**Kick-off: hand-pushed sliding platform for an inkjet coder**

Small packers and workshops buy a thermal-inkjet coder, then have nothing steady to pass tags, cartons and nameplates under its printhead. We will sell them a bench platform from our catalogue: the operator lays the item on a table and pushes it past the head by hand. We plan 400 a year, at a middle price.

**Use**
- Flat goods up to 250 x 150 mm and 2 kg, laid in the same corner each time and read off to 1 mm.
- Push under 10 N, speed up to 0.5 m/s.
- At least 150 mm of travel after the start signal.
- 1,000 strokes a day for five years, with careless full-speed hits at both ends.
- A 100 N sideways knock on whatever the operator pushes by.
- It stands unfixed and must not tip with 2 kg at the table's end.

**Coder**
- It needs a start signal and a travel pulse at least every 0.1 mm. Print position repeats within 0.5 mm.
- It supplies 24 V DC, 2 W at most, through two 9-pin D-sub sockets. Its inputs take NPN outputs.
- Its printhead weighs 1 kg with its clamp, which has two M4 screws 38 mm apart. The head must adjust 100 mm in height and 90 mm front to back.

**Limits**
- 550 mm of bench length including the table's sweep, 260 mm deep without leads, 360 mm high.
- Under 7 kg, so one person can move it.
- Dry indoor use, 10 to 35 °C.

We are a small sheet-metal and machining shop. There is no money for dies or moulds, and one fitter builds each platform with hand tools.

**Design reasoning**

**What the stroke and the blows ask for**

The start signal must come after a short run-up, so that a table bouncing off its home stop cannot trigger a print. With 150 mm of printing and about 25 mm of run-up I need 175 mm, and I take 200 mm.

Table and carriage weigh about 1.4 kg, so 3.4 kg moves with the goods. At 0.5 m/s that is 0.5 × 3.4 × 0.5² = 0.43 J. A soft stop that gives 2 mm turns it into about 2 × 0.43 / 0.002 = 430 N; I design for 500 N, from either side.

**An open C under the table**

The frame is one sheet of 2.5 mm mild steel: a floor 350 x 200 mm, a back wall 110 mm high and a top flange 107 mm wide. Laser and press brake make it with two bends and no tooling. A closed box would be stiffer, but it needs another wall and shuts the fitter out of the measuring gear. The open front costs stiffness, which I return to in the check.

The feet stand at X ±150 mm. At full travel the table reaches X −267.5 mm, so 2 kg there tips with 20 N × 117.5 mm = 2.4 N m. The 2.8 kg frame alone resists with 27 N × 150 mm = 4.1 N m.

**One rail instead of two rods**

Two round rods with bushes would carry the load, but the fitter would have to set them parallel on every unit. One bought size 20 profile rail with a flanged ball carriage needs six M5 screws. Goods at the table's far end load the carriage with 20 N × 205 mm = 4.1 N m, which is little for this size.

The table is 300 x 185 x 5 mm aluminium 6061, milled and anodised. An M6 countersunk head is 3.7 mm deep, so it sits flush in 5 mm. Two engraved acrylic scales 0.8 mm thick form the corner where the goods are laid. The knob screws into the front edge. Its 9 mm shoulder, pulled tight, carries the 100 N knock, which would put 190 MPa in a bare 3 mm stud.

**Stops that spare the carriage**

Buffers at the rail's ends would be simpler, but the carriage would meet them with its rubber wipers and plastic return caps. Instead a 6 mm steel plate under the table has one bent finger, 24 mm wide, that runs behind the rail between two polyurethane buffers. Their facing sides stand 206 mm apart; less the 6 mm finger, that leaves 200 mm.

The blow acts 16 mm below the plate's middle: 500 × 16 / 144 mm³ = 56 MPa in the 24 x 6 mm section. The relief corner raises this to roughly 100 MPa each way, an estimate still to be tested. A 5 mm plate would see roughly 150 MPa there, close to the sheet's fatigue limit of about 160 MPa. Each buffer sits on a steel stud, 8.5 mm outside and 5.3 mm inside, which sees 500 × 9.5 / 51 mm³ = 93 MPa.

**Measuring the table itself**

A magnetic strip would measure without slip, but I expect strip and reading head to cost more than a standard rotary encoder. I run a wheel against the table's underside, on a track that crosses no hole. A 63.7 mm polyurethane tyre rolls 200 mm a turn, and 2,500 pulses make 0.08 mm each. The tread is trued on its hub, because 0.1 mm on the diameter would shift the end of a 175 mm print by 0.27 mm.

A wheel on a fixed axle would lose or gain pressure as the table bends, so it rides on a sprung arm 105 mm long, at 43° when it touches the table. The extension spring wraps round a collar and pulls at a steady 18 mm radius: 49 N × 18 mm = 0.88 N m. Over a horizontal reach of 77 mm that is 11.5 N; about 2 N goes to the arm's own weight, leaving 9.5 N on the tyre. A 1 mm sag of the table changes this by less than 0.1 N. With friction of about 0.5 the tyre can pull nearly 5 N, ample for a light wheel in ball bearings.

The collar is fixed to a 16 mm shaft clamped in a split support. Turning the shaft sets the pressure between 5 and 15 N, 1.1 N for each 10°.

**Start signal and head height**

A bought M18 sensor with background suppression looks upward, its cut-off set at 8 mm. The table passes 4 mm above it; the printhead, at 10 mm or more, stays unseen. At home the table's edge is 24.5 mm short of the sensor's axis; I estimate the worst rebound at 21 mm. The light spot's width eats into the 3.5 mm left, so this is still to be measured; if too little remains, the sensor must move left. A bent steel hood surrounds the sensor's nose.

The head hangs on T-slot profile, which gives stepless adjustment with bought nuts: a 20 x 40 mm post behind the wall and a 150 mm arm of 20 x 20 mm. Two clinch studs 80 mm apart square the post. With 0.1 mm play in their holes it can lean 0.07° at nominal size. The head's 10 N at 147 mm gives 1.5 N m; over the 11 mm between bracket screw and bracket foot that is about 135 N, light work for M5.

**Leads**

Encoder and sensor take 1.5 and 0.5 W. Both leads round the wall's left edge and are clipped to the back of the post. The encoder lead hangs slack so that it does not load the arm. No lead travels with the table.

**Building and servicing it**

Clinch nuts and studs go into the frame before powder coating, with the rail seat masked. Feet, shaft support, post, rail, carriage, buffers, sensor and hood follow. Arm, wheel, collar and spring are built as a unit on the shaft and slid into the support from the front. With the table on, the fitter turns the shaft by its front bolt until the wheel presses, then clamps it. For service the hood lifts off with the table at home and the head raised, and the stop plate comes off with the table, whose four screws are reached from above.

**Check against the brief**

- Goods: met for size, with 295 x 180 mm inside the scales. 2 kg is carried, with the sag noted below.
- Placing to 1 mm: met, with millimetre ticks from a common corner.
- Push under 10 N: to be tested.
- 0.5 m/s: met; the wheel turns at 150 rpm.
- Travel after the signal: met, 175.5 mm.
- Pulse spacing: met, 0.08 mm.
- Repeat within 0.5 mm: to be tested.
- Five years of strokes and end blows: to be tested. The finger's estimated 100 MPa lies below the sheet's fatigue limit of about 160 MPa. If it breaks, nothing else keeps the loaded table from running off the rail at the home end, so before release the stop plate must stand the end blows on test.
- 100 N on the knob: met. Tightened to 0.6 N m, its stud pulls with about 900 N, and friction of 0.12 under the shoulder holds about 110 N. Its M3 thread has only 1 mm of table above and below it.
- Tipping: met with the goods at either end of the table. A full-speed end blow of 430 N beats the feet's grip, roughly 0.6 × 90 N = 54 N, so it will shift the unfixed platform on the bench; how far is to be tested, and if it creeps it needs longer, softer buffers that give about 16 mm.
- Head adjustment: met, 113 mm in height and 105 mm front to back with the clamp fitted. The arm's two M4 nuts slide to its 38 mm.
- Supply and plugs: met, NPN outputs on 9-pin plugs and 2 W with nothing spare.
- Room: met, 500 mm of sweep, 230 mm deep, 319 mm high.
- Mass: met. I budgeted 5.5 kg and the pieces add up to about 6 kg.
- Indoor use: met for dry rooms, though the rail is bare steel and needs a film of oil. Not shown for 10 to 35 °C: the tyre grows by roughly 0.15 mm, or 0.4 mm at a print's end. A thinner tyre on a larger hub must be worked out before release.
- No dies or moulds, hand tools: met; made pieces are cut, bent or machined, and after the press fits nearly everything is screwed.
- Middle price: not costed.

Weak spots:
- With 2 kg on the table's front edge the back wall bends under 3.9 N m. That alone lowers the edge by about 0.8 mm, and flange and floor add to it. Heavy goods belong over the rail.
- The spring's hooks bear 75 N and see 70 N with the wheel pushed to the floor. Above 10.5 N of wheel pressure, the shaft clamp must be slackened before the wheel is pushed that far. This stays open: the spring needs stronger hooks, or the setting a stop at 10.5 N.
- The shaft support is milled because its bore stands 7 mm higher than a stock block's. Re-setting the arm for the stock height is the first saving to try. It steepens the arm from 43° to 48.5°, so the wheel's pressure, the spring's setting and the encoder lead's path have to be worked out again.

The model still has the milled shaft support, with the arm not yet re-set.

design.py (build123d, millimetres) builds the pieces and their assembly, and ends with product, the parts list, where each made piece names the folder of its shop programs. Its other words: bodies: what moves as one, the first standing still; joins: how the copies of a body hold; joints: a tree, each at 0 in the pose drawn; holds_by: the pair that keeps a setting, or hand, or load; flexible: thin and springy; stops: copies that meet at the end of a range; couples: gears, screws, belts and cables; springs: their two ends; cables: drawn only; order: each copy with the way it comes from, and how far; show: about six seconds of the product at work; carries: the load of its use; yearly: how many are made in a year; spec: the ratings, loads, sizes and flows of such a product; tools: tool points with their payload. Part 1 of 2:

FILE: design.py
"""Hand-pushed sliding platform for a thermal-inkjet coder. X runs along the rail, Y to the back, Z up."""
from math import acos, asin, atan2, cos, degrees, hypot, pi, radians, sin

from build123d import *


UP = (Align.CENTER, Align.CENTER, Align.MIN)
DOWN = (Align.CENTER, Align.CENTER, Align.MAX)

# Metric screws
PITCH = {3: 0.5, 4: 0.7, 5: 0.8, 6: 1, 8: 1.25}
CLEARANCE = {3: 3.4, 4: 4.5, 5: 5.5, 6: 6.6, 18: 18.5}
TAP_DRILL = {3: 2.5, 4: 3.3, 5: 4.2, 8: 6.8}
SUNK_HEAD = 2.24  # ISO 10642: head over thread diameter
CLINCH_HOLE, CLINCH_D = {4: 5.4, 5: 6.4}, {4: 7.9, 5: 8.7}  # self-clinching nuts

# Body and feet
BODY_L, BODY_W, BODY_H, BODY_T = 350, 200, 110, 2.5
BEND_R = 2
BODY_CORNER, FLANGE_CORNER = 8, 2
FOOT_D, FOOT_SOLE_D, FOOT_H, FOOT_WEB = 20, 17, 13, 7
FEET = [(x, y) for x in (-150, 150) for y in (-70, 70)]
FLOOR_Z = FOOT_H + BODY_T
SEAT_Z = FOOT_H + BODY_H
BACK_Y = BODY_W / 2

# Size 20 profile rail with a flanged carriage, ISO 12090-1
RAIL_Y, RAIL_W, RAIL_H, RAIL_PITCH = 3, 20, 18, 60
RAIL_SINK_D, RAIL_SINK = 9.5, 8.5
RAIL_HOLES = [RAIL_PITCH * (i - 2.5) for i in range(6)]
FLANGE_W = BACK_Y - RAIL_Y + RAIL_W / 2
GUIDE_H, GUIDE_GAP = 30, 4.6
BLOCK_L, BLOCK_W, BLOCK_WAIST, BLOCK_FLANGE = 50, 63, 42, 10
RETURN_L, WIPER_L = 9, 1.9
CARRIAGE_L = BLOCK_L + 2 * (RETURN_L + WIPER_L)
CARRIAGE_HOLES = [(x, y) for x in (-20, 20) for y in (-26.5, 26.5)]
BALL_D, BALL_COUNT, BALL_PLAY, BALL_TURN = 4, 28, 0.04, 3.6
TRACK_Y, TRACK_ZS = 9.3, (10.7, 17.3)
CIRCUITS = [(side * (TRACK_Y + BALL_TURN), z) for side in (-1, 1) for z in TRACK_ZS]
NIPPLE_Z, NIPPLE_THREAD = 24, 6
END_SCREWS, END_SCREW_L, END_TAPPED = [(-15, 24.5), (15, 24.5)], 16, 7
CARRIAGE_X = 122.5
STROKE = 200
HOME = 15  # there the table's edge stands 24.5 short of the sensor's axis; let go at full speed and load it rebounds 21
FAR_END = HOME - STROKE

# Buffers: a polyurethane cap on a steel stud. One steel finger under the table runs between the two, and the carriage meets neither.
# The loaded table, 3.4 kg at 0.5 m/s, presses a cap in by 2 with 500 N; the finger takes that blow from either side in turn.
BUFFER_D, BUFFER_H, BUFFER_EDGE = 16, 16, 0.8
BUFFER_X, BUFFER_Y = -166, 22
PLATE_T, PASSING_GAP = 6, 1.5  # the finger's sheet, and the room beside finger and carriage
HOME_BUFFER = (BUFFER_X + BUFFER_D + PLATE_T + STROKE, RAIL_Y + BLOCK_WAIST / 2 + PASSING_GAP + BUFFER_D / 2)
BUFFERS = [(BUFFER_X, BUFFER_Y), HOME_BUFFER]
STUD_D, STUD_H, STUD_FLANGE_D, STUD_FLANGE_T, STUD_BORE = 8.5, 9, 13, 1.5, 5.3
BUFFER_BORE, BUFFER_BORED, BUFFER_RECESS_D, BUFFER_RECESS = 8.2, 14.2, 13.2, 1.7
CLINCH_NUTS = [(x, RAIL_Y) for x in RAIL_HOLES] + BUFFERS

# Sensor and its hood. The hood's foot lies behind the rail and is screwed from above; with the table at home it lifts off.
HOOD_W, HOOD_H, HOOD_T = 57, 26, 2
HOOD_L, HOOD_FOOT, HOOD_NOTCH = 102, 16, (18, 8)
HOOD_X, HOOD_Y = -174, 40
HOOD_SCREWS = [(x, -9.5) for x in (28, 88)]
HOOD_NUTS = [(HOOD_X + x, HOOD_Y + y) for x, y in HOOD_SCREWS]
# The sensor sees 8 far: the table's underside passes 4 above it, the printhead hangs 10 or more above it
SENSOR_X, SENSOR_Y, SENSOR_D, WINDOW_D = -92, 67.5, 18, 19
SENSOR_Z = SEAT_Z + HOOD_H
WINDOW = (SENSOR_X - HOOD_X, SENSOR_Y - HOOD_Y)
SENSOR_L, SENSOR_THREAD, SENSOR_NUT_H, BEZEL_H = 42, 33, 5, 5
BEZEL_D = 16.6  # an M18 x 1 nut, 16.9 inside, passes over it
LENS_D, LENS_T = 14, 2

# Table
TABLE_L, TABLE_W, TABLE_T, TABLE_CORNER, TABLE_EDGE = 300, 185, 5, 5, 0.5
TABLE_LOWER_EDGE = 0.3
TABLE_X, TABLE_Y = 67.5, -2.5
TABLE_Z = SEAT_Z + GUIDE_H
TABLE_TOP = TABLE_Z + TABLE_T
GRID_PITCH, GRID_X = 60, -100
GRID = [(GRID_X + GRID_PITCH * i, GRID_PITCH * j) for i in range(3) for j in (-1, 0, 1)]
TABLE_SCREWS = [(CARRIAGE_X - TABLE_X + x, RAIL_Y - TABLE_Y + y) for x, y in CARRIAGE_HOLES]
SCALE_W, SCALE_T = 5, 0.8
FENCE_INSET = SCALE_W + 2  # M3, for 4 mm locating pins; all four stand clear of the scales
FENCE_HOLES = [(FENCE_INSET - TABLE_L / 2, y) for y in (65, -15)] + [(x, TABLE_W / 2 - FENCE_INSET) for x in (-110, -30)]
TICK_W, TICK_DEPTH, TICK_EDGE = 0.15, 0.3, 0.3

# Knob. Tightened by its flats to 0.6 N m, its shoulder stays seated up to 200 N sideways; 100 N on the bare stud would be 190 MPa.
KNOB_X, KNOB_D, KNOB_L, KNOB_EDGE, KNOB_NECK = 130, 11, 4, 1, 3
KNOB_NECK_D, KNOB_FLATS = 9, 8
KNOB_STUD, KNOB_RUN_OUT, KNOB_ROOT_R = 8, 1.5, 0.2
KNOB_MOUTH_D, KNOB_MOUTH, KNOB_SINK_D, KNOB_TAPPED, KNOB_DRILLED = 3.2, 2.5, 3.6, 9, 12

# Stop plate under the table, with its finger between rail and hood
PLATE_SIDE, PLATE_CORNER, PLATE_BEND_R = 74, 4, 5
PLATE_WINDOW, PLATE_WINDOW_R = 54, 14
PLATE_X, PLATE_Y = TABLE_X + GRID_X + GRID_PITCH / 2, TABLE_Y - GRID_PITCH / 2
PLATE_HOLES = [(i * GRID_PITCH / 2, j * GRID_PITCH / 2) for i in (-1, 1) for j in (-1, 1)]
FINGER_X = BUFFER_X + BUFFER_D / 2 - FAR_END - PLATE_X
FINGER_Y = RAIL_Y + RAIL_W / 2 + PASSING_GAP - PLATE_Y
FINGER_W = HOOD_Y - PASSING_GAP - PLATE_Y - FINGER_Y
FINGER_H, FINGER_RELIEF = 24, 12
EAR_ROOT_X, EAR_TIP_X = -28, 0

# Post and head arm: 20 series T-slot profile with 6 mm slots
MODULE, PROFILE_R, CORE_D = 20, 1.5, 4.2
SLOT_W, SLOT_LIP, SLOT_INNER, SLOT_SHOULDER, SLOT_DEPTH = 6.2, 1.8, 11, 3.4, 6.1
POST_X, POST_L = -129, 300
POST_Y, POST_TOP = BACK_Y + MODULE / 2, FLOOR_Z + POST_L
SLOT_X = POST_X + MODULE / 2
POST_SCREW_ZS = (33, 103)
WALL_HOLE_ZS = (*POST_SCREW_ZS, 73)
# The post hangs on two clinch studs, whose heads lie flush under the wall's paint. Its close holes set its height
# and square it within 0.2 degrees, and it is bolted at both slots
POST_STUD_X, POST_STUD_ZS = POST_X - MODULE / 2, (28, 108)
POST_STUD_D, POST_STUD_L, POST_HOLE_D = 5, 30, 5.1
HEAD_ARM_L, HEAD_ARM_Z = 150, 292.5
CAP_T, CAP_PEG = 3, 6
CAP_RIB_D = CORE_D + 0.08  # the ribs of the pegs are 4.7 across as sold, and stand crushed here
BRACKET_LEG, BRACKET_T, BRACKET_RIB, BRACKET_HOLE = 28, 3.5, 2, 17
BRACKET_KEY = 5  # its keys begin so far from the corner
NUT_L, NUT_NECK, NUT_HEAD, NUT_TAIL = 10, 1.4, 3.3, 5
HEAD_NUT_L = 7
HEAD_NUTS = (HEAD_ARM_L - HEAD_NUT_L / 2, 17)  # from the post
HEAD_CLAMP_PITCH = 38  # the screws of the coder's head clamp
# Two stop nuts in the post's slot keep the bracket 2 above the table's scales, and the arm's whole end on the post
BRACKET_Z = HEAD_ARM_Z - MODULE / 2
LOWEST, HIGHEST = -100, POST_TOP - HEAD_ARM_Z - MODULE / 2
STOP_NUT_ZS = (BRACKET_Z + LOWEST - BRACKET_HOLE - NUT_TAIL - NUT_L, BRACKET_Z + HIGHEST - BRACKET_KEY + NUT_L / 2)

# Shaft support: it has the foot of an SK16, but its bore stands 7 higher, so it is made
PIVOT_X, PIVOT_H = 26.5, 34
PIVOT_Z = FLOOR_Z + PIVOT_H
SUPPORT_Y, SPARE_HOLES_X = -11, -130
SUPPORT_FOOT_L, SUPPORT_FOOT_H, SUPPORT_W, SUPPORT_H, SUPPORT_T = 48, 8, 25, 52, 16
SUPPORT_HOLES = (-19, 19)
SUPPORT_NUTS = [(PIVOT_X + x, SUPPORT_Y) for x in SUPPORT_HOLES]
FLOOR_HOLES = FEET + [(SPARE_HOLES_X + x, SUPPORT_Y) for x in SUPPORT_HOLES]
SLIT_W, CLAMP_H, CLAMP_SINK_D, CLAMP_SINK = 1.2, 46, 8, 5

# Measuring wheel: 200 round, so one of 2500 pulses is 0.08 mm. Stretched onto its hub the tyre grows by 0.45, and is turned true to size there.
WHEEL_D, TYRE_W, TYRE_EDGE = 63.7, 12, 1
HUB_D, HUB_PROUD, HUB_EDGE = 38, 1.5, 0.8
SEAT_D, TYRE_BORE = 37, 36.2  # the tyre lies between the hub's lip and its rim
HUB_BOSS_D, HUB_BOSS_L, HUB_RIM_D, HUB_RIM_T, HUB_GAP = 16, 8, 41, 1, 6
TYRE_AT = HUB_BOSS_L + HUB_RIM_T
HUB_L = TYRE_AT + TYRE_W + HUB_PROUD

# Encoder arm
ARM_L, ARM_T, ARM_PIVOT_R, ARM_HEAD_R = 105, 3, 16.5, 20.5
ARM_Y = -62  # its back face
ARM_HOLE_AT, ARM_HOLE_D = 20, 8
WHEEL_Z = TABLE_Z - WHEEL_D / 2
ARM_ANGLE = degrees(asin((WHEEL_Z - PIVOT_Z) / ARM_L))
ARM_SWING = ARM_ANGLE + degrees(asin((PIVOT_H - WHEEL_D / 2) / ARM_L))
WHEEL_X = PIVOT_X - ARM_L * cos(radians(ARM_ANGLE))

# Pivot
LEAD_IN = 0.5
SHAFT_D, SHAFT_L, SHAFT_PLAY = 16, 90, 0.03
JOURNAL_D, JOURNAL_PLAY, END_PLAY = 12, 0.09, 0.1  # pressing the bush in closes its bore by 0.04
BUSH_D, BUSH_PRESS, BUSH_FLANGE_D, BUSH_FLANGE_T, BUSH_EDGE = 15, 0.05, 22, 1.5, 0.3
BUSH_L = ARM_T + 0.3  # proud of the thickest sheet, so that turned faces alone set the end play
SHIM_D, SHIM_T = 18, 0.5
SHOULDER = -BUSH_FLANGE_T - END_PLAY
JOURNAL_L = BUSH_FLANGE_T + BUSH_L + SHIM_T + 2 * END_PLAY
BOLT_TAPPED, BOLT_DRILLED = 15, 20
COLLAR_D, COLLAR_W = 27, 10
FLAT_DEPTH, FLAT_L = 1, 8
ANCHOR_ANGLE, COLLAR_SCREW_STEP = -21, -120
WASHER = {5: (5.3, 10, 1), 8: (8.4, 16, 1.6)}  # ISO 7089
LOCK_WASHER_T = 2

# Extension spring: 1.5 N/mm, 49 N as fitted and 70 N with the wheel on the floor; its hooks bear 75. It leaves 9.5 N between tyre and table,
# and 1.1 N more or less for each 10 degrees that the shaft is turned in its support, from 5 to 15 N.
SPRING_D, SPRING_WIRE, SPRING_COILS = 9, 1.3, 42
SPRING_POST = (77.5, -14)  # on the arm
SLEEVE_D, SLEEVE_L = 5, 8
HOOK_D, HOOK_WRAP = SPRING_D - 2 * SPRING_WIRE, 190  # inside; open hooks, which slip sideways onto both anchors
SPRING_PLANE = SHOULDER - COLLAR_W / 2
SPRING_WRAP_R = (COLLAR_D + SPRING_D) / 2

# 38 mm encoder: 20 pilot, 3 x M3 on a 30 circle, 6 shaft with a flat
ENCODER_D, ENCODER_L, ENCODER_PCD, ENCODER_TAPPED = 38, 35, 30, 7
PILOT_D, PILOT_L = 20, 5
SPINDLE_D, SPINDLE_OUT, SPINDLE_FLAT, SPINDLE_FLAT_DEPTH, SPINDLE_PLAY = 6, 18, 10, 0.5, 0.02
ENCODER_FACE_T, ENCODER_BASE_T, COVER_T = 5, 12, 1
BEARING_D, BEARING_W, BEARING_RING_D = 15, 5, 8.9  # 696
DISC_D, DISC_Z, BOARD_D, BOARD_Z, BOARD_T = 26, -17, 35, -22, 1.6
GLAND_Z, GLAND_ANGLE, GLAND_D, GLAND_L = -28.5, 52, 7, 9

# Leads
ENCODER_LEAD_D, SENSOR_LEAD_D = 5, 3
CLIP_T, CLIP_W, CLIP_REACH = 1.2, 10, 10
ENCODER_CLIP, SENSOR_CLIP = (POST_X - MODULE / 2, 49), (SLOT_X, 29)  # on the post's back
PLUG_W, PLUG_H, PLUG_L, PLUG_BOOT = 32, 15, 32, 14
ENCODER_PLUG, SENSOR_PLUG = (155, 212, 110), (60, 290, 180)  # x, y and heading on the bench


# Made pieces

def bent_section(points, thickness, inner, outer, bend_r=BEND_R):
    """A sheet's section, with the bend radius at its inner and outer corners."""
    with BuildSketch(mode=Mode.PRIVATE) as section:
        Polygon(*points, align=None)
        for corners, radius in ((inner, bend_r), (outer, bend_r + thickness)):
            fillet([section.vertices().sort_by_distance((*points[i], 0))[0] for i in corners], radius)
    return section.sketch


def make_body():
    t = BODY_T
    section = bent_section([(0, 0), (-BODY_W, 0), (-BODY_W, t), (-t, t), (-t, BODY_H - t), (-FLANGE_W, BODY_H - t), (-FLANGE_W, BODY_H), (0, BODY_H)],
                           t, inner=(3, 4), outer=(0, 7))
    with BuildPart() as body:
        with BuildSketch(Plane.YZ), Locations((BACK_Y, 0)):
            add(section)
        extrude(amount=BODY_L / 2, both=True)
        chamfer(body.edges().filter_by(Axis.Z).group_by(Axis.Y)[1], FLANGE_CORNER)
        chamfer(body.edges().filter_by(Axis.Z).group_by(Axis.Y)[0], BODY_CORNER)
        with BuildSketch():
            with Locations(*FLOOR_HOLES):  # M5 for the feet, and two spare; three turns bear 4 kN, and a foot asks 0.3
                Circle(5 / 2)
            with Locations(*SUPPORT_NUTS):
                Circle(CLINCH_HOLE[5] / 2)
        extrude(amount=BODY_T, mode=Mode.SUBTRACT)
        with BuildSketch(Plane.XZ.offset(-BACK_Y)):
            with Locations(*[(SLOT_X, z - FOOT_H) for z in WALL_HOLE_ZS]):
                Circle(CLEARANCE[5] / 2)
            with Locations(*[(POST_STUD_X, z - FOOT_H) for z in POST_STUD_ZS]):
                Circle(POST_STUD_D / 2)
        extrude(amount=BODY_T, mode=Mode.SUBTRACT)
        with BuildSketch(Plane.XY.offset(BODY_H)):
            with Locations(*CLINCH_NUTS):
                Circle(CLINCH_HOLE[5] / 2)
            with Locations((SENSOR_X, SENSOR_Y)):
                Circle(CLEARANCE[SENSOR_D] / 2)
            with Locations(*HOOD_NUTS):
                Circle(CLINCH_HOLE[4] / 2)
        extrude(amount=-BODY_T, mode=Mode.SUBTRACT)
    return body.part


def make_sensor_hood():
    t = HOOD_T
    section = bent_section([(-HOOD_FOOT, 0), (t, 0), (t, HOOD_H - t), (HOOD_W, HOOD_H - t), (HOOD_W, HOOD_H), (0, HOOD_H), (0, t), (-HOOD_FOOT, t)],
                           t, inner=(2, 6), outer=(1, 5))
    with BuildPart() as hood:
        with BuildSketch(Plane.YZ):
            add(section)
        extrude(amount=HOOD_L)
        with BuildSketch():
            with Locations(*HOOD_SCREWS):
                Circle(CLEARANCE[4] / 2)
            with Locations((0, -HOOD_FOOT)):  # room for the buffer
                Rectangle(*HOOD_NOTCH, align=Align.MIN)
        extrude(amount=HOOD_T, mode=Mode.SUBTRACT)
        with BuildSketch(Plane.XY.offset(HOOD_H)):
            with Locations(WINDOW):
                Circle(WINDOW_D / 2)
        extrude(amount=-HOOD_T, mode=Mode.SUBTRACT)
    return hood.part


def make_table():
    with BuildPart() as table:
        with BuildSketch() as plan:
            Rectangle(TABLE_L, TABLE_W)
            chamfer(plan.vertices(), TABLE_CORNER)
        extrude(amount=TABLE_T)
        chamfer(table.edges().group_by(Axis.Z)[-1], TABLE_EDGE)
        chamfer(table.edges().group_by(Axis.Z)[0], TABLE_LOWER_EDGE)
        with Locations((0, 0, TABLE_T)):
            for size, holes in ((4, GRID), (6, TABLE_SCREWS)):
                with Locations(*holes):
                    CounterSinkHole(CLEARANCE[size] / 2, SUNK_HEAD * size / 2, counter_sink_angle=90)
            with Locations(*FENCE_HOLES):
                Hole(3 / 2)
        with Locations(Plane.XZ.offset(TABLE_W / 2)), Locations((KNOB_X, TABLE_T / 2)):
            CounterSinkHole(KNOB_MOUTH_D / 2, KNOB_SINK_D / 2, KNOB_MOUTH, counter_sink_angle=90)
            Hole(3 / 2, KNOB_TAPPED)
            Hole(TAP_DRILL[3] / 2, KNOB_DRILLED)
    return table.part


def scale_outline(length, zero_end):
    """A scale from its zero at x = 0, outer edge on y = SCALE_W; its ends follow the table's corners."""
    far = [(length + TABLE_CORNER - 1, 0), (length + TABLE_CORNER - 1, 1), (length, SCALE_W)]
    near = [(0, SCALE_W), (1 - TABLE_CORNER, 1), (1 - TABLE_CORNER, 0)] if zero_end == "mitred" else [(0, SCALE_W), (0, 0)]
    return far + near


def scale_ticks(length):
    """Place and length of each millimetre tick."""
    return [(mm, 3.2 if mm % 10 == 0 else 2.2 if mm % 5 == 0 else 1.4) for mm in range(1, length)]


REAR_SCALE_L, SIDE_SCALE_L = TABLE_L - 2 * TABLE_CORNER, TABLE_W - 2 * TABLE_CORNER
REAR_SCALE = scale_outline(REAR_SCALE_L, "square"), scale_ticks(REAR_SCALE_L)
SIDE_SCALE = ([(-x, y) for x, y in reversed(scale_outline(SIDE_SCALE_L, "mitred"))],
              [(-x, size) for x, size in scale_ticks(SIDE_SCALE_L)])


def engraved_strip(outline, ticks):
    with BuildPart() as strip:
        with BuildSketch():
            Polygon(*outline, align=None)
        extrude(amount=SCALE_T)
        for length in sorted({size for _, size in ticks}):
            with Locations(*[(x, SCALE_W - TICK_EDGE - length / 2, SCALE_T) for x, size in ticks if size == length]):
                Box(TICK_W, length, TICK_DEPTH, align=DOWN, mode=Mode.SUBTRACT)
    return strip.part


def make_rear_scale():
    return engraved_strip(*REAR_SCALE)


def make_side_scale():
    return engraved_strip(*SIDE_SCALE)


def stop_plate_plan(end):
    """The plate's outline, with its finger reaching to x = end."""
    half, relief, back = PLATE_SIDE / 2, FINGER_X - FINGER_RELIEF, FINGER_Y + FINGER_W
    with BuildSketch(mode=Mode.PRIVATE) as plan:
        Polygon((-half, -half), (half, -half), (half, half), (relief, half), (relief, FINGER_Y), (end, FINGER_Y), (end, back),
                (EAR_TIP_X, back), (EAR_ROOT_X, half), (-half, half), align=None)
        fillet([v for v in plan.vertices() if v.Y < half + 1 or v.X < relief + 1], PLATE_CORNER)
    return plan.sketch


def make_stop_plate():
    root, outside = FINGER_X - PLATE_BEND_R - 1, FINGER_X + PLATE_T
    finger = bent_section([(root, 0), (root, -PLATE_T), (FINGER_X, -PLATE_T), (FINGER_X, -FINGER_H), (outside, -FINGER_H), (outside, 0)],
                          PLATE_T, inner=(2,), outer=(5,), bend_r=PLATE_BEND_R)
    plan = stop_plate_plan(root)
    with BuildPart() as plate:
        with BuildSketch():
            add(plan)
            RectangleRounded(PLATE_WINDOW, PLATE_WINDOW, PLATE_WINDOW_R, mode=Mode.SUBTRACT)
            with Locations(*PLATE_HOLES):
                Circle(4 / 2, mode=Mode.SUBTRACT)
        extrude(amount=-PLATE_T)
        with BuildSketch(Plane.XZ.offset(-FINGER_Y)):
            add(finger)
        extrude(amount=-FINGER_W)
    return plate.part


def make_knob():
    with BuildPart() as knob:
        with Locations((0, 0, KNOB_NECK)):
            Cylinder(KNOB_D / 2, KNOB_L, align=UP)
        chamfer(knob.edges().group_by(Axis.Z)[-1], KNOB_EDGE)
        chamfer(knob.edges().group_by(Axis.Z)[0], LEAD_IN)
        with BuildSketch():
            Circle(KNOB_NECK_D / 2)
            Rectangle(KNOB_D, KNOB_FLATS, mode=Mode.INTERSECT)
        extrude(amount=KNOB_NECK)
        Cylinder(3 / 2, KNOB_STUD, align=DOWN)
        fillet(circles(knob, 3).group_by(Axis.Z)[-1], KNOB_ROOT_R)
        chamfer(knob.edges().group_by(Axis.Z)[0], LEAD_IN)
    return knob.part


def make_buffer():
    with BuildPart() as buffer:
        Cylinder(BUFFER_D / 2, BUFFER_H, align=UP)
        fillet(buffer.edges().group_by(Axis.Z)[-1], BUFFER_EDGE)
        Hole(BUFFER_RECESS_D / 2, BUFFER_RECESS)
        Hole(BUFFER_BORE / 2, BUFFER_BORED)
        chamfer(circles(buffer, BUFFER_BORE).group_by(Axis.Z)[0], LEAD_IN)
    return buffer.part


def make_buffer_stud():
    with BuildPart() as stud:
        Cylinder(STUD_FLANGE_D / 2, STUD_FLANGE_T, align=UP)
        Cylinder(STUD_D / 2, STUD_H, align=UP)
        chamfer(stud.edges().group_by(Axis.Z)[-1], BUSH_EDGE)
        Hole(STUD_BORE / 2)
    return stud.part


def profile_section(cells):
    """T-slot section of one or two cells along x."""
    half, floor = MODULE / 2, SLOT_INNER / 2 - (SLOT_DEPTH - SLOT_SHOULDER)
    side = [(SLOT_W / 2, half + 1), (SLOT_W / 2, half - SLOT_LIP), (SLOT_INNER / 2, half - SLOT_LIP),
            (SLOT_INNER / 2, half - SLOT_SHOULDER), (floor, half - SLOT_DEPTH)]
    slot = [(-x, y) for x, y in side] + side[::-1]
    centres = [MODULE * (i - (cells - 1) / 2) for i in range(cells)]
    with BuildSketch(mode=Mode.PRIVATE) as section:
        RectangleRounded(cells * MODULE, MODULE, PROFILE_R)
        for x, turn in [(centres[0], 90), (centres[-1], -90)] + [(x, turn) for x in centres for turn in (0, 180)]:
            with Locations((x, 0)):
                Polygon(*slot, rotation=turn, align=None, mode=Mode.SUBTRACT)
        with Locations(*[(x, 0) for x in centres]):
            Circle(CORE_D / 2, mode=Mode.SUBTRACT)
        if cells == 2:  # the hollow between the cells
            neck = half - SLOT_INNER / 2 - SLOT_LIP
            quarter = [(SLOT_DEPTH, floor), (neck, floor + SLOT_DEPTH - neck), (neck, half - SLOT_LIP)]
            upper = quarter + [(-x, y) for x, y in reversed(quarter)]
            Polygon(*upper, *[(-x, -y) for x, y in upper], align=None, mode=Mode.SUBTRACT)
    return section.sketch


def make_post():
    section = profile_section(2)
    with BuildPart() as post:
        extrude(section, amount=POST_L)
        with Locations(Plane.XZ), Locations(*[(POST_STUD_X - POST_X, z - FLOOR_Z) for z in POST_STUD_ZS]):
            Hole(POST_HOLE_D / 2)
    return post.part


def make_head_arm():
    section = profile_section(1)
    with BuildPart() as arm:
        extrude(section, amount=HEAD_ARM_L)
    return arm.part


def circles(builder, diameter):
    """The round edges of that diameter."""
    return builder.edges().filter_by(GeomType.CIRCLE).filter_by(lambda e: abs(2 * e.radius - diameter) < 1e-3)


def make_shaft_support():
    with BuildPart() as support:
        with BuildSketch(Plane.XZ):
            Rectangle(SUPPORT_FOOT_L, SUPPORT_FOOT_H, align=(Align.CENTER, Align.MIN))
            Rectangle(SUPPORT_W, SUPPORT_H, align=(Align.CENTER, Align.MIN))
            with Locations((0, PIVOT_H)):
                Circle(SHAFT_D / 2, mode=Mode.SUBTRACT)
        extrude(amount=SUPPORT_T / 2, both=True)
        chamfer(circles(support, SHAFT_D), LEAD_IN)
        with Locations((0, 0, PIVOT_H)):
            Box(SLIT_W, SUPPORT_T, SUPPORT_H, align=UP, mode=Mode.SUBTRACT)
        with Locations(Plane.YZ.offset(SUPPORT_W / 2)), Locations((0, CLAMP_H)):
            CounterBoreHole(CLEARANCE[4] / 2, CLAMP_SINK_D / 2, CLAMP_SINK, SUPPORT_W / 2)
            Hole(4 / 2)
        with Locations(*[(x, 0, SUPPORT_FOOT_H) for x in SUPPORT_HOLES]):
            Hole(CLEARANCE[5] / 2)
    return support.part


def make_pivot_shaft():
    """The shoulder lies on z = 0 and the journal points up."""
    with BuildPart() as shaft:
        Cylinder((SHAFT_D - SHAFT_PLAY) / 2, SHAFT_L - JOURNAL_L, align=DOWN)
        chamfer(shaft.edges().filter_by(GeomType.CIRCLE), LEAD_IN)
        Cylinder((JOURNAL_D - JOURNAL_PLAY) / 2, JOURNAL_L, align=UP)
        chamfer(shaft.edges().group_by(Axis.Z)[-1], BUSH_EDGE)
        with Locations((0, 0, JOURNAL_L)):
            Hole(8 / 2, BOLT_TAPPED)
            Hole(TAP_DRILL[8] / 2, BOLT_DRILLED)
        with Locations((SHAFT_D / 2, 0, -COLLAR_W / 2)):
            Box(2 * FLAT_DEPTH, SHAFT_D, FLAT_L, mode=Mode.SUBTRACT)
    return shaft.part


def make_spring_collar():
    with BuildPart() as collar:
        Cylinder(COLLAR_D / 2, COLLAR_W)
        Hole(SHAFT_D / 2)
        chamfer(collar.edges().filter_by(GeomType.CIRCLE), LEAD_IN)
        with Locations(Rot(0, 0, 0), Rot(0, 0, COLLAR_SCREW_STEP)):
            Cylinder(5 / 2, COLLAR_D, rotation=(0, 90, 0), align=UP, mode=Mode.SUBTRACT)
    return collar.part


def make_pivot_bush():
    with BuildPart() as bush:
        Cylinder(BUSH_FLANGE_D / 2, BUSH_FLANGE_T, align=DOWN)
        Cylinder((BUSH_D + BUSH_PRESS) / 2, BUSH_L, align=UP)
        Hole(JOURNAL_D / 2)
        chamfer(circles(bush, JOURNAL_D) + circles(bush, BUSH_D + BUSH_PRESS).group_by(Axis.Z)[-1], BUSH_EDGE)
    return bush.part


ENCODER_HOLES = [(ENCODER_PCD / 2 * cos(radians(a)), ENCODER_PCD / 2 * sin(radians(a))) for a in (60, 180, 300)]
PILOT_HOLE_D = PILOT_D + 0.2


def make_encoder_arm():
    taper = asin((ARM_HEAD_R - ARM_PIVOT_R) / ARM_L)
    near = (-ARM_PIVOT_R * sin(taper), ARM_PIVOT_R * cos(taper))
    far = (ARM_L - ARM_HEAD_R * sin(taper), ARM_HEAD_R * cos(taper))
    with BuildPart() as arm:
        with BuildSketch():
            with BuildLine():
                ThreePointArc(near, (-ARM_PIVOT_R, 0), (near[0], -near[1]))
                Line((near[0], -near[1]), (far[0], -far[1]))
                ThreePointArc((far[0], -far[1]), (ARM_L + ARM_HEAD_R, 0), far)
                Line(far, near)
            make_face()
        extrude(amount=ARM_T)
        with Locations(Rot(180, 0, 0)):
            CounterSinkHole(BUSH_D / 2, BUSH_D / 2 + BUSH_EDGE, counter_sink_angle=90)
        with Locations((ARM_HOLE_AT, 0)):
            Hole(ARM_HOLE_D / 2)
        with Locations(SPRING_POST):
            Hole(4 / 2)
        with Locations((ARM_L, 0)):
            Hole(PILOT_HOLE_D / 2)
            with Locations(*ENCODER_HOLES):
                Hole(CLEARANCE[3] / 2)
    return arm.part


def make_wheel_hub():
    with BuildPart() as hub:
        Cylinder(HUB_BOSS_D / 2, HUB_BOSS_L, align=UP)
        with Locations((0, 0, HUB_BOSS_L)):
            Cylinder(HUB_RIM_D / 2, HUB_RIM_T, align=UP)
            Cylinder(SEAT_D / 2, HUB_L - HUB_BOSS_L, align=UP)
        with Locations((0, 0, HUB_L)):
            Cylinder(HUB_D / 2, HUB_PROUD, align=DOWN)
        chamfer(hub.edges().group_by(Axis.Z)[-1], HUB_EDGE)
        chamfer(hub.edges().group_by(Axis.Z)[0], LEAD_IN)
        Hole(SPINDLE_D / 2)
        chamfer(circles(hub, SPINDLE_D), LEAD_IN)
        with Locations((0, 0, HUB_BOSS_L / 2)):
            Cylinder(4 / 2, HUB_BOSS_D, rotation=(0, 90, 0), align=UP, mode=Mode.SUBTRACT)
    return hub.part


def make_tyre():
    with BuildPart() as tyre:
        Cylinder(WHEEL_D / 2, TYRE_W, align=UP)
        chamfer(tyre.edges().filter_by(GeomType.CIRCLE), TYRE_EDGE)
        Hole(TYRE_BORE / 2)
        chamfer(circles(tyre, TYRE_BORE).group_by(Axis.Z)[0], LEAD_IN)
    return tyre.part


# Bought: the linear guide

def make_rail():
    groove = BALL_D / 2 + BALL_PLAY
    waist = TRACK_Y - groove
    with BuildPart() as rail:
        with BuildSketch(Plane.YZ) as section:
            Polygon((0, 0), (RAIL_W / 2 - LEAD_IN, 0), (RAIL_W / 2, LEAD_IN), (RAIL_W / 2, 5), (waist, 8), (waist, TRACK_ZS[0]),
                    (RAIL_W / 2, TRACK_ZS[0]), (RAIL_W / 2, RAIL_H), (0, RAIL_H), align=None)
            with Locations(*[(TRACK_Y, z) for z in TRACK_ZS]):
                Circle(groove, mode=Mode.SUBTRACT)
            mirror(section.sketch_local, Plane.YZ)
        extrude(amount=BODY_L / 2, both=True)
        with Locations(*[(x, 0, RAIL_H) for x in RAIL_HOLES]):
            CounterBoreHole(6 / 2, RAIL_SINK_D / 2, RAIL_SINK)
    return rail.part


def make_carriage():
    under = GUIDE_H - BLOCK_FLANGE
    side = [(BLOCK_WAIST / 2, GUIDE_GAP), (BLOCK_WAIST / 2, under), (BLOCK_W / 2 - 1, under), (BLOCK_W / 2, under + 1), (BLOCK_W / 2, GUIDE_H)]
    with BuildPart() as block:
        with BuildSketch(Plane.YZ):
            Polygon(*side, *[(-y, z) for y, z in reversed(side)], align=None)
            Rectangle(RAIL_W + 1, 2 * (RAIL_H + 0.5), mode=Mode.SUBTRACT)
            with Locations(*CIRCUITS), Locations((-BALL_TURN, 0), (BALL_TURN, 0)):  # tracks and return bores
                Circle(BALL_D / 2 + BALL_PLAY, mode=Mode.SUBTRACT)
        extrude(amount=BLOCK_L / 2, both=True)
        with Locations(*CARRIAGE_HOLES):
            Hole(6 / 2)
        with PolarLocations(BLOCK_L / 2, 2), Locations(Plane.YZ), Locations(*END_SCREWS):
            Hole(3 / 2, END_TAPPED)
    return block.part


def make_ball_circuit():
    """One endless row of balls in its cage."""
    with BuildSketch() as loop:
        SlotCenterToCenter(BLOCK_L, 2 * BALL_TURN)
    path = loop.wire()
    with BuildPart() as circuit:
        with BuildSketch():
            SlotCenterToCenter(BLOCK_L, 2 * BALL_TURN + 1)
            SlotCenterToCenter(BLOCK_L, 2 * BALL_TURN - 1, mode=Mode.SUBTRACT)
        extrude(amount=0.5, both=True)
        with Locations(*[path @ (i / BALL_COUNT) for i in range(BALL_COUNT)]):
            Sphere(BALL_D / 2, rotation=(0, 0, 90))
    return circuit.part


def end_plate(length, gap):
    """A plate on the carriage's end that straddles the rail."""
    with BuildPart(mode=Mode.PRIVATE) as plate:
        with BuildSketch(Plane.YZ):
            with Locations((0, (GUIDE_H + GUIDE_GAP) / 2)):
                RectangleRounded(BLOCK_WAIST - 1, GUIDE_H - GUIDE_GAP - 1, 1)
            Rectangle(RAIL_W + 2 * gap, 2 * (RAIL_H + gap), mode=Mode.SUBTRACT)
            with Locations((0, NIPPLE_Z)):
                Circle(6 / 2, mode=Mode.SUBTRACT)
            with Locations(*END_SCREWS):
                Circle(3.2 / 2, mode=Mode.SUBTRACT)
        extrude(amount=length)
    return plate.part


def make_return_cap():
    blank = end_plate(RETURN_L, 0.5)
    with BuildPart() as cap:
        add(blank)
        with Locations(*[(0, y, z) for y, z in CIRCUITS]):
            Torus(BALL_TURN, BALL_D / 2 + 0.1, rotation=(0, 0, 180), mode=Mode.SUBTRACT)
    return cap.part


def make_wiper():
    return end_plate(WIPER_L, 0.1)


def make_grease_nipple():
    with BuildPart() as nipple:
        Cylinder(6 / 2, NIPPLE_THREAD, align=DOWN)
        with BuildSketch():
            RegularPolygon(7 / 2, 6, major_radius=False)
        extrude(amount=3)
        with BuildSketch(Plane.XZ):
            Polygon((0, 3), (2.2, 3), (2.2, 5.5), (3.2, 6.5), (2, 9), (0, 9), align=None)
        revolve(axis=Axis.Z)
        Hole(1)
    return nipple.part


def make_grease_plug():
    with BuildPart() as plug:
        Cylinder(6 / 2, NIPPLE_THREAD, align=DOWN)
        with BuildSketch():
            RegularPolygon(8 / 2, 6, major_radius=False)
        extrude(amount=2)
    return plug.part


# Bought: the encoder. Its mounting face lies on z = 0 and its shaft points up

def make_encoder_flange():
    with BuildPart() as flange:
        Cylinder(ENCODER_D / 2, ENCODER_FACE_T, align=DOWN)
        Cylinder(ENCODER_D / 2 - COVER_T, ENCODER_BASE_T, align=DOWN)
        Cylinder(PILOT_D / 2, PILOT_L, align=UP)
        chamfer(flange.edges().group_by(Axis.Z)[-1], LEAD_IN)
        with PolarLocations(ENCODER_PCD / 2 + 0.5, 3):  # pillars for the board
            Cylinder(1.8, -BOARD_Z, align=DOWN)
        Hole(BEARING_D / 2 - 1)
        with Locations((0, 0, 0), (0, 0, -ENCODER_BASE_T)):
            Cylinder(BEARING_D / 2, BEARING_W, align=UP, mode=Mode.SUBTRACT)
        with Locations(*ENCODER_HOLES):
            Hole(3 / 2, ENCODER_TAPPED)
    return flange.part


def make_encoder_cover():
    with BuildPart() as cover:
        with Locations((0, 0, -ENCODER_FACE_T)):
            Cylinder(ENCODER_D / 2, ENCODER_L - ENCODER_FACE_T, align=DOWN)
            fillet(cover.edges().group_by(Axis.Z)[0], COVER_T)
            Hole(ENCODER_D / 2 - COVER_T, ENCODER_L - ENCODER_FACE_T - COVER_T)
        with Locations((0, 0, GLAND_Z)):
            Cylinder(GLAND_D / 2, ENCODER_D, rotation=(0, 90, 0), align=UP, mode=Mode.SUBTRACT)
    return cover.part


def make_encoder_gland():
    with BuildPart() as gland:
        Cylinder(GLAND_D / 2, 3, align=DOWN)
        Cone(GLAND_D / 2 + 1, GLAND_D / 2, GLAND_L, align=UP)
        Hole(ENCODER_LEAD_D / 2)
    return gland.part


def make_encoder_shaft():
    with BuildPart() as shaft:
        with Locations((0, 0, DISC_Z - 1)):
            Cylinder((SPINDLE_D - SPINDLE_PLAY) / 2, SPINDLE_OUT - DISC_Z + 1, align=UP)
        chamfer(shaft.edges().group_by(Axis.Z)[-1], BUSH_EDGE)
        Cylinder(8 / 2, ENCODER_BASE_T - BEARING_W, align=DOWN)
        with Locations((SPINDLE_D / 2, 0, SPINDLE_OUT)):
            Box(2 * SPINDLE_FLAT_DEPTH, SPINDLE_D, SPINDLE_FLAT, align=DOWN, mode=Mode.SUBTRACT)
    return shaft.part


def make_code_disc():
    with BuildPart() as disc:
        Cylinder(DISC_D / 2, 1)
        Cylinder(8 / 2, -DISC_Z - ENCODER_BASE_T, align=UP)
        Hole((SPINDLE_D - SPINDLE_PLAY) / 2)
    return disc.part


def make_encoder_optics():
    """The fork with the LED on one side of the disc and the detectors on the other."""
    with BuildPart() as fork:
        with Locations((DISC_D / 2 - 0.5, 0, 0)):
            Box(8, 7, 9, align=UP)
        with Locations((0, 0, DISC_Z - BOARD_Z)):
            Cylinder(DISC_D / 2 + 1, 2, mode=Mode.SUBTRACT)
    return fork.part


def make_encoder_board():
    with BuildPart() as board:
        Cylinder(BOARD_D / 2, BOARD_T, align=DOWN)
        with Locations((0, 0, -BOARD_T)):
            with Locations((8, 0)):  # the lead's socket
                Box(6, 12, 7, align=DOWN)
            with Locations((-7, 0)):  # comparator
                Box(4, 9, 1.5, align=DOWN)
            with Locations((-1, 11)):  # regulator
                Box(6.5, 3.5, 1.6, align=DOWN)
            with Locations((-1, -11)), GridLocations(4, 0, 3, 1):  # NPN outputs
                Box(3, 1.4, 1, align=DOWN)
    return board.part


# Bought, its front on z = 0

def make_sensor_body():
    with BuildPart() as sensor:
        with Locations((0, 0, -BEZEL_H)):
            Cylinder(SENSOR_D / 2, SENSOR_THREAD, align=DOWN)
            Cylinder(SENSOR_D / 2 - 1, SENSOR_L - BEZEL_H, align=DOWN)
            Cylinder(LENS_D / 2, BEZEL_H - LENS_T - 0.3, align=UP)
        chamfer(sensor.edges().group_by(Axis.Z)[0], 2)
        with Locations((0, -4, -SENSOR_L)):  # the trimmer that sets the cut-off
            Cylinder(1.5, 1)
            Box(0.6, 3, 1, align=DOWN, mode=Mode.SUBTRACT)
    return sensor.part


def make_sensor_lens():
    with BuildPart() as lens:
        Cylinder(LENS_D / 2, LENS_T, align=DOWN)
        Box(0.6, LENS_D, 1, align=DOWN, mode=Mode.SUBTRACT)  # between sender and receiver
    return lens.part


# Bought: fittings

def make_foot():
    with BuildPart() as foot:
        Cone(FOOT_SOLE_D / 2, FOOT_D / 2, FOOT_H, align=UP)
        fillet(foot.edges().group_by(Axis.Z)[0], 1)
        Hole(10 / 2, FOOT_H - FOOT_WEB)
        Hole(5.2 / 2)
    return foot.part


def make_end_cap(cells):
    with BuildPart() as cap:
        with BuildSketch():
            RectangleRounded(cells * MODULE, MODULE, PROFILE_R)
        extrude(amount=CAP_T)
        fillet(cap.edges().group_by(Axis.Z)[-1], 0.6)
        with GridLocations(MODULE, 0, cells, 1):
            Cylinder((CORE_D - 0.2) / 2, CAP_PEG, align=DOWN)
        chamfer(cap.edges().group_by(Axis.Z)[0], LEAD_IN)
        with GridLocations(MODULE, 0, cells, 1), PolarLocations(CAP_RIB_D / 2 - 0.6, 6):
            Cylinder(0.6, CAP_PEG - 1, align=DOWN)
    return cap.part


def make_corner_bracket():
    """The corner lies on the x axis; one leg points down and the other to the front."""
    leg, wall = BRACKET_LEG, BRACKET_T
    with BuildPart() as bracket:
        with BuildSketch(Plane.YZ):
            Polygon((0, 0), (-leg, 0), (-leg, -wall), (-wall, -leg), (0, -leg), align=None)
        extrude(amount=MODULE / 2, both=True)
        with Locations((0, -wall, -wall)):
            Box(MODULE - 2 * BRACKET_RIB, leg, leg, align=(Align.CENTER, Align.MAX, Align.MAX), mode=Mode.SUBTRACT)
        with Locations(Plane.XY, Plane(origin=(0, 0, 0), x_dir=(-1, 0, 0), z_dir=(0, 1, 0))):
            with Locations((0, -BRACKET_HOLE)):
                Hole(CLEARANCE[5] / 2, wall)
            with Locations((0, -BRACKET_KEY)):
                Box(SLOT_W - 0.2, 4, 1.5, align=(Align.CENTER, Align.MAX, Align.MIN))
    return bracket.part


def make_slot_nut(length, d):
    """Its shoulders lie on z = 0, under the slot's lips."""
    side = [(3.5, -NUT_HEAD), (4.9, -1.9), (4.9, 0), (SLOT_W / 2 - 0.1, 0), (SLOT_W / 2 - 0.1, NUT_NECK)]
    with BuildPart() as nut:
        with BuildSketch(Plane.XZ):
            Polygon(*side, *[(-x, z) for x, z in reversed(side)], align=None)
        extrude(amount=length / 2, both=True)
        chamfer(nut.edges().filter_by(Plane.XZ), BUSH_EDGE)
        Hole(d / 2)
    return nut.part


def make_ball_nut(length, d):
    """A slot nut whose sprung ball bears on the slot's floor and keeps it where it is put; the ball stands pressed in"""
    blank = make_slot_nut(length, d)
    with BuildPart() as nut:
        add(blank)
        with Locations((0, (length + NUT_TAIL) / 2)):
            Box(6.5, NUT_TAIL, NUT_HEAD - LEAD_IN, align=DOWN)
            with Locations((0, 0, SLOT_LIP - SLOT_DEPTH)):
                Sphere(1.5, align=UP)
    return nut.part


def make_cable_clip(lead_d):
    """A P-clip: the screw stands on the origin and the lead runs along x."""
    eye = (-CLIP_REACH, CLIP_T + lead_d / 2)
    with BuildPart() as clip:
        with BuildSketch(Plane.YZ):
            with Locations((-CLIP_REACH, 0)):
                Rectangle(CLIP_REACH + CLIP_W / 2, 2 * CLIP_T, align=Align.MIN)
            with Locations(eye):
                Circle(lead_d / 2 + CLIP_T)
                Circle(lead_d / 2, mode=Mode.SUBTRACT)
        extrude(amount=CLIP_W / 2, both=True)
        Hole(5.2 / 2)
    return clip.part


def make_plug():
    """The moulded grip of a DE-9 plug; the lead enters at the origin, along x."""
    nose = PLUG_BOOT + PLUG_L
    side = [(PLUG_BOOT, -8), (PLUG_BOOT + 8, -10), (nose - 12, -10), (nose - 12, -PLUG_W / 2), (nose, -PLUG_W / 2)]
    with BuildPart() as plug:
        with BuildSketch():
            Polygon(*side, *[(x, -y) for x, y in reversed(side)], align=None)
        extrude(amount=PLUG_H / 2, both=True)
        chamfer(plug.edges().filter_by(Plane.XY), 1.5)
        Cone(3.5, 4.5, PLUG_BOOT, rotation=(0, 90, 0), align=UP)
        with Locations(*[(x, 0) for x in range(2, PLUG_BOOT, 3)]):
            Cylinder(5, 1.5, rotation=(0, 90, 0))
        with Locations((nose - 12, -12.5), (nose - 12, 12.5)):  # thumb screws
            Cylinder(2.3, 14, rotation=(0, 90, 0), align=DOWN)
    return plug.part


def make_plug_shell():
    """The keyed DE-9 shell with its nine pins, IEC 60807-3."""
    with BuildPart() as shell:
        with BuildSketch():
            RectangleRounded(30.8, 12.5, 1)
        extrude(amount=1)
        for inset, start, mode in ((0, 0, Mode.ADD), (0.5, 1, Mode.SUBTRACT)):
            with BuildSketch(Plane.XY.offset(start)) as rim:
                Trapezoid(18.8 - 2 * inset, 9.3 - 2 * inset, 80)
                fillet(rim.vertices(), 2.5 - inset)
            extrude(amount=7 - start, mode=mode)
        for y, count in ((-1.42, 5), (1.42, 4)):
            with Locations((0, y)), GridLocations(2.77, 0, count, 1):
                Cylinder(0.5, 6, align=UP)
    return shell.part


def polar(radius, angle):
    return Vector(radius * cos(angle), radius * sin(angle), 0)


SPRING_POST_ANGLE = radians(180 - ARM_ANGLE) + atan2(SPRING_POST[1], SPRING_POST[0])
SPRING_ENDS = polar(hypot(*SPRING_POST), SPRING_POST_ANGLE), polar(SPRING_WRAP_R, radians(ANCHOR_ANGLE))


def make_spring():
    """As fitted, about the pivot: from its hook on the arm's post, straight to the collar and round it to the anchor screw."""
    coil_r, out = (SPRING_D - SPRING_WIRE) / 2, Vector(0, 0, 1)
    post, anchor = SPRING_ENDS
    touch = SPRING_POST_ANGLE - acos(SPRING_WRAP_R / post.length)
    straight = (polar(SPRING_WRAP_R, touch) - post).length
    length = straight + SPRING_WRAP_R * (touch - radians(ANCHOR_ANGLE))

    def coil(turns):
        along = SPRING_D + (length - 2 * SPRING_D) * turns / (SPRING_COILS + 0.25)
        angle = touch - max(along - straight, 0) / SPRING_WRAP_R
        centre = polar(SPRING_WRAP_R, angle) + polar(max(straight - along, 0), touch + pi / 2)
        return centre + polar(coil_r * sin(2 * pi * turns), angle) + out * coil_r * cos(2 * pi * turns)

    def hook(screw, screw_d, inward, side):
        centre, radius = screw + inward * (HOOK_D - screw_d) / 2, (HOOK_D + SPRING_WIRE) / 2
        angles = [radians(90 + HOOK_WRAP * k / 8) for k in range(9)]
        shank = [centre + inward * 5 + side * (radius - 0.3), centre + inward * 2.5 + side * radius]
        return shank + [centre + (inward * cos(a) + side * sin(a)) * radius for a in angles]

    first_in, first_side = polar(1, touch - pi / 2), polar(-1, touch)
    last_in, last_side = polar(1, radians(ANCHOR_ANGLE + 90)), -out
    points = [*reversed(hook(post, SLEEVE_D, first_in, first_side)), *[coil(k / 8) for k in range(8 * SPRING_COILS + 3)],
              *hook(anchor, 5, last_in, last_side)]
    with BuildPart() as spring:
        with BuildLine(mode=Mode.PRIVATE):
            wire = Spline(*points).edge()
        turns = [wire.trim(k / SPRING_COILS, (k + 1) / SPRING_COILS) for k in range(SPRING_COILS)]
        with BuildSketch(Plane(wire @ 0, z_dir=wire % 0)):
            Circle(SPRING_WIRE / 2)
        sweep(path=Wire(turns))
    return spring.part


# Bought: fasteners

def make_ring(bore, outside, thickness):
    with BuildPart() as ring:
        Cylinder(outside / 2, thickness, align=UP)
        Hole(bore / 2)
    return ring.part


def make_lock_washer():
    with BuildPart() as washer:
        Cylinder(14.8 / 2, LOCK_WASHER_T, align=UP)
        Hole(8.2 / 2)
        with Locations((6, 0, LOCK_WASHER_T / 2)):
            Box(6, 0.6, 6, rotation=(25, 0, 0), mode=Mode.SUBTRACT)
    return washer.part


def make_cap_screw(d, length):
    head, key = {4: (7, 3), 5: (8.5, 4)}[d]
    with BuildPart() as screw:
        Cylinder(head / 2, d, align=UP)
        Cylinder(d / 2, length, align=DOWN)
        chamfer(screw.edges().group_by(Axis.Z)[0], 0.12 * d)
        chamfer(screw.edges().group_by(Axis.Z)[-1], 0.09 * d)
        with BuildSketch(Plane.XY.offset(d)):
            RegularPolygon(key / 2, 6, major_radius=False)
        extrude(amount=-0.55 * d, mode=Mode.SUBTRACT)
    return screw.part


def make_button_screw(d, length):
    head, height, key = 1.9 * d, 0.55 * d, {3: 2, 4: 2.5, 5: 3}[d]
    with BuildPart() as screw:
        with BuildSketch(Plane.XZ):
            with BuildLine():
                crown, rim = (0.39 * d, height), (head / 2, 0.15 * height)
                Polyline(crown, (0, height), (0, -length), (0.38 * d, -length), (d / 2, 0.12 * d - length), (d / 2, 0), (head / 2, 0), rim)
                RadiusArc(rim, crown, -1.2 * d)
            make_face()
        revolve(axis=Axis.Z)
        with BuildSketch(Plane.XY.offset(height)):
            RegularPolygon(key / 2, 6, major_radius=False)
        extrude(amount=-0.6 * height, mode=Mode.SUBTRACT)
    return screw.part


def make_sunk_screw(d, length):
    head, key = SUNK_HEAD * d, {4: 2.5, 6: 4}[d]
    with BuildPart() as screw:
        Cone(d / 2, head / 2, (head - d) / 2, align=DOWN)
        Cylinder(d / 2, length, align=DOWN)
        chamfer(screw.edges().group_by(Axis.Z)[0], 0.1 * d)
        with BuildSketch():
            RegularPolygon(key / 2, 6, major_radius=False)
        extrude(amount=-0.44 * d, mode=Mode.SUBTRACT)
    return screw.part


def make_set_screw(d, length):
    with BuildPart() as screw:
        Cylinder(d / 2, length, align=DOWN)
        chamfer(screw.edges().group_by(Axis.Z)[0], 0.12 * d)
        with BuildSketch():
            RegularPolygon(d / 4, 6, major_radius=False)
        extrude(amount=-d / 2, mode=Mode.SUBTRACT)
    return screw.part


def hexagon(across, height):
    """A hexagon with turned corners, standing on z = 0."""
    corner = across / 2 / cos(radians(30)) + 0.05
    drop = 0.75 * (corner - across / 2)
    with BuildPart(mode=Mode.PRIVATE) as prism:
        with BuildSketch():
            RegularPolygon(across / 2, 6, major_radius=False)
        extrude(amount=height)
        with BuildSketch(Plane.XZ):
            Polygon((0, 0), (across / 2 - 0.05, 0), (corner, drop), (corner, height - drop), (across / 2 - 0.05, height), (0, height), align=None)
        revolve(axis=Axis.Z, mode=Mode.INTERSECT)
    return prism.part


def make_nut(d, across, height):
    blank = hexagon(across, height)
    with BuildPart() as nut:
        add(blank)
        Hole(d / 2)
    return nut.part

def make_pivot_bolt():
    head = hexagon(13, 5.3)
    with BuildPart() as bolt:
        add(head)
        Cylinder(8 / 2, 16, align=DOWN)
        chamfer(bolt.edges().group_by(Axis.Z)[0], 0.6)
    return bolt.part


def make_clinch_nut(d):
    with BuildPart() as nut:
        Cylinder(CLINCH_D[d] / 2, 2, align=UP)
        Cylinder(CLINCH_HOLE[d] / 2, 0.9, align=DOWN)
        Hole(d / 2)
    return nut.part


def make_post_stud():
    with BuildPart() as stud:
        Cylinder(POST_STUD_D / 2, POST_STUD_L, align=UP)
        chamfer(stud.edges().group_by(Axis.Z)[-1], 0.6)
    return stud.part


# Places. A piece's z points to the front, the back, the right or the floor.
TO_FRONT, TO_BACK, TO_RIGHT, TO_FLOOR = Rot(90, 0, 0), Rot(90, 180, 0), Rot(0, 90, 0), Rot(180, 0, 0)
AT_CARRIAGE = Pos(CARRIAGE_X, RAIL_Y, SEAT_Z)
CARRIAGE_ENDS = [AT_CARRIAGE * Rot(0, 0, turn) * Pos(BLOCK_L / 2, 0, 0) for turn in (0, 180)]
GREASE_PORTS = [end * Pos(RETURN_L + WIPER_L, 0, NIPPLE_Z) * TO_RIGHT for end in CARRIAGE_ENDS]
AT_TABLE = Pos(TABLE_X, TABLE_Y, TABLE_Z)
AT_SCALE_ZERO = AT_TABLE * Pos(SCALE_W - TABLE_L / 2, TABLE_W / 2 - SCALE_W, TABLE_T)
AT_SENSOR = Pos(SENSOR_X, SENSOR_Y, SENSOR_Z)
AT_SUPPORT = Pos(PIVOT_X, SUPPORT_Y, FLOOR_Z)
AT_PIVOT = Pos(PIVOT_X, ARM_Y, PIVOT_Z) * TO_FRONT
AT_JOURNAL_END = AT_PIVOT * Pos(0, 0, SHOULDER + JOURNAL_L)
AT_COLLAR = AT_PIVOT * Pos(0, 0, SPRING_PLANE) * Rot(0, 0, ANCHOR_ANGLE)
AT_ARM = AT_PIVOT * Rot(0, 0, 180 - ARM_ANGLE)
AT_ENCODER = AT_ARM * Pos(ARM_L, 0, 0)
AT_COVER = AT_ENCODER * Rot(0, 0, GLAND_ANGLE)
AT_HUB = AT_ENCODER * Pos(0, 0, HUB_GAP)
AT_HEAD_ARM = Pos(SLOT_X, BACK_Y, HEAD_ARM_Z)
AT_BRACKET = Pos(SLOT_X, BACK_Y, BRACKET_Z)
POST_FIXINGS = [Pos(SLOT_X, BACK_Y, z) * TO_FRONT for z in POST_SCREW_ZS]
BRACKET_FIXINGS = [AT_BRACKET * Pos(0, 0, -BRACKET_HOLE) * TO_FRONT * Rot(0, 0, 180), AT_BRACKET * Pos(0, -BRACKET_HOLE, 0) * TO_FLOOR]
POST_STUDS = [Pos(POST_STUD_X, BACK_Y, z) * TO_BACK for z in POST_STUD_ZS]
HEIGHT_STOPS = [Pos(SLOT_X, BACK_Y, z) * TO_FRONT for z in STOP_NUT_ZS]
CLIP_FIXINGS = [Pos(x, BACK_Y + MODULE, z) * TO_BACK for x, z in (ENCODER_CLIP, SENSOR_CLIP)]
PLUGS = [Pos(x, y, PLUG_H / 2) * Rot(0, 0, heading) for x, y, heading in (ENCODER_PLUG, SENSOR_PLUG)]

if __name__ == "__main__":
    foot, clinch_nut, hood_nut = make_foot(), make_clinch_nut(5), make_clinch_nut(4)
    post_stud, post_nut, washer = make_post_stud(), make_nut(5, 8, 4.7), make_ring(*WASHER[5])
    slot_nut, head_nut, stop_nut, stop_screw = make_ball_nut(NUT_L, 5), make_ball_nut(HEAD_NUT_L, 4), make_slot_nut(NUT_L, 5), make_set_screw(5, 5)
    ball_circuit, return_cap, wiper, end_screw = make_ball_circuit(), make_return_cap(), make_wiper(), make_button_screw(3, END_SCREW_L)
    buffer, buffer_stud, sensor_nut = make_buffer(), make_buffer_stud(), make_nut(SENSOR_D, 24, SENSOR_NUT_H)
    plug, plug_shell = make_plug(), make_plug_shell()
    outer_ring = make_ring(BEARING_RING_D + 0.1, BEARING_D, BEARING_W)
    inner_ring = make_ring(SPINDLE_D - SPINDLE_PLAY, BEARING_RING_D, BEARING_W)
    m5 = {length: make_cap_screw(5, length) for length in (8, 10, 12, 14)}
    table_screw, plate_screw = make_sunk_screw(6, 14), make_sunk_screw(4, 10)
    encoder_screw, hood_screw, clip_screw = make_button_screw(3, 8), make_button_screw(4, 8), make_button_screw(5, 8)
    assembly = Compound(children=[
        Pos(0, 0, FOOT_H) * make_body(),  # Body-1
        *[Pos(x, y, 0) * foot for x, y in FEET],  # Foot
        *[Pos(x, y, FOOT_H - FOOT_WEB) * TO_FLOOR * m5[12] for x, y in FEET],  # Foot screw
        *[Pos(x, y, SEAT_Z - BODY_T) * TO_FLOOR * clinch_nut for x, y in CLINCH_NUTS],  # Clinch nut
        *[Pos(x, y, FOOT_H) * TO_FLOOR * clinch_nut for x, y in SUPPORT_NUTS],  # Clinch nut
        Pos(0, RAIL_Y, SEAT_Z) * make_rail(),  # Rail-1
        *[Pos(x, RAIL_Y, SEAT_Z + RAIL_H - RAIL_SINK) * m5[14] for x in RAIL_HOLES],  # Rail screw
        AT_CARRIAGE * make_carriage(),  # Carriage-1
        *[AT_CARRIAGE * Pos(0, y, z) * ball_circuit for y, z in CIRCUITS],  # Ball circuit
        *[end * return_cap for end in CARRIAGE_ENDS],  # Return cap
        *[end * Pos(RETURN_L, 0, 0) * wiper for end in CARRIAGE_ENDS],  # Wiper
        GREASE_PORTS[0] * make_grease_nipple(),  # Grease nipple-1
        GREASE_PORTS[1] * make_grease_plug(),  # Grease plug-1
        *[end * Pos(RETURN_L + WIPER_L, y, z) * TO_RIGHT * end_screw for end in CARRIAGE_ENDS for y, z in END_SCREWS],  # Wiper screw
        *[Pos(x, y, SEAT_Z) * buffer for x, y in BUFFERS],  # Buffer
        *[Pos(x, y, SEAT_Z) * buffer_stud for x, y in BUFFERS],  # Buffer stud
        *[Pos(x, y, SEAT_Z + STUD_H) * m5[14] for x, y in BUFFERS],  # Buffer screw
        AT_SENSOR * make_sensor_body(),  # Sensor body-1
        AT_SENSOR * Pos(0, 0, -BEZEL_H) * make_ring(LENS_D, BEZEL_D, BEZEL_H),  # Sensor bezel-1
        AT_SENSOR * Pos(0, 0, -0.3) * make_sensor_lens(),  # Sensor lens-1
        *[Pos(SENSOR_X, SENSOR_Y, z) * sensor_nut for z in (SEAT_Z - BODY_T - SENSOR_NUT_H, SEAT_Z)],  # Sensor nut
        Pos(HOOD_X, HOOD_Y, SEAT_Z) * make_sensor_hood(),  # Sensor hood-1
        *[Pos(x, y, SEAT_Z - BODY_T) * TO_FLOOR * hood_nut for x, y in HOOD_NUTS],  # Hood nut
        *[Pos(x, y, SEAT_Z + HOOD_T) * hood_screw for x, y in HOOD_NUTS],  # Hood screw
        AT_TABLE * make_table(),  # Table-1
        *[AT_TABLE * Pos(x, y, TABLE_T) * table_screw for x, y in TABLE_SCREWS],  # Table screw
        Pos(PLATE_X, PLATE_Y, TABLE_Z) * make_stop_plate(),  # Stop plate-1
        *[Pos(PLATE_X + x, PLATE_Y + y, TABLE_TOP) * plate_screw for x, y in PLATE_HOLES],  # Plate screw
        AT_SCALE_ZERO * make_rear_scale(),  # Rear scale-1
        AT_SCALE_ZERO * Rot(0, 0, 90) * make_side_scale(),  # Side scale-1
        AT_TABLE * Pos(KNOB_X, -TABLE_W / 2, TABLE_T / 2) * TO_FRONT * make_knob(),  # Knob-1
        AT_SUPPORT * make_shaft_support(),  # Shaft support-1
        *[AT_SUPPORT * Pos(x, 0, SUPPORT_FOOT_H) * m5[14] for x in SUPPORT_HOLES],  # Support screw
        AT_SUPPORT * Pos(SUPPORT_W / 2 - CLAMP_SINK, 0, CLAMP_H) * TO_RIGHT * make_cap_screw(4, 16),  # Clamp screw-1
        AT_COLLAR * Pos(0, 0, COLLAR_W / 2) * make_pivot_shaft(),  # Pivot shaft-1
        AT_COLLAR * make_spring_collar(),  # Spring collar-1
        AT_COLLAR * Pos(SHAFT_D / 2 - FLAT_DEPTH + 12, 0, 0) * TO_RIGHT * m5[12],  # Collar anchor screw-1
        AT_COLLAR * Rot(0, 0, COLLAR_SCREW_STEP) * Pos((SHAFT_D - SHAFT_PLAY) / 2 + 10, 0, 0) * TO_RIGHT * m5[10],  # Collar screw-1
        AT_ARM * make_encoder_arm(),  # Encoder arm-1
        AT_ARM * make_pivot_bush(),  # Pivot bush-1
        AT_PIVOT * Pos(0, 0, BUSH_L + END_PLAY) * make_ring(JOURNAL_D + 0.1, SHIM_D, SHIM_T),  # Thrust washer-1
        AT_JOURNAL_END * make_ring(*WASHER[8]),  # Pivot washer-1
        AT_JOURNAL_END * Pos(0, 0, WASHER[8][2]) * Rot(0, 0, 25) * make_lock_washer(),  # Lock washer-1
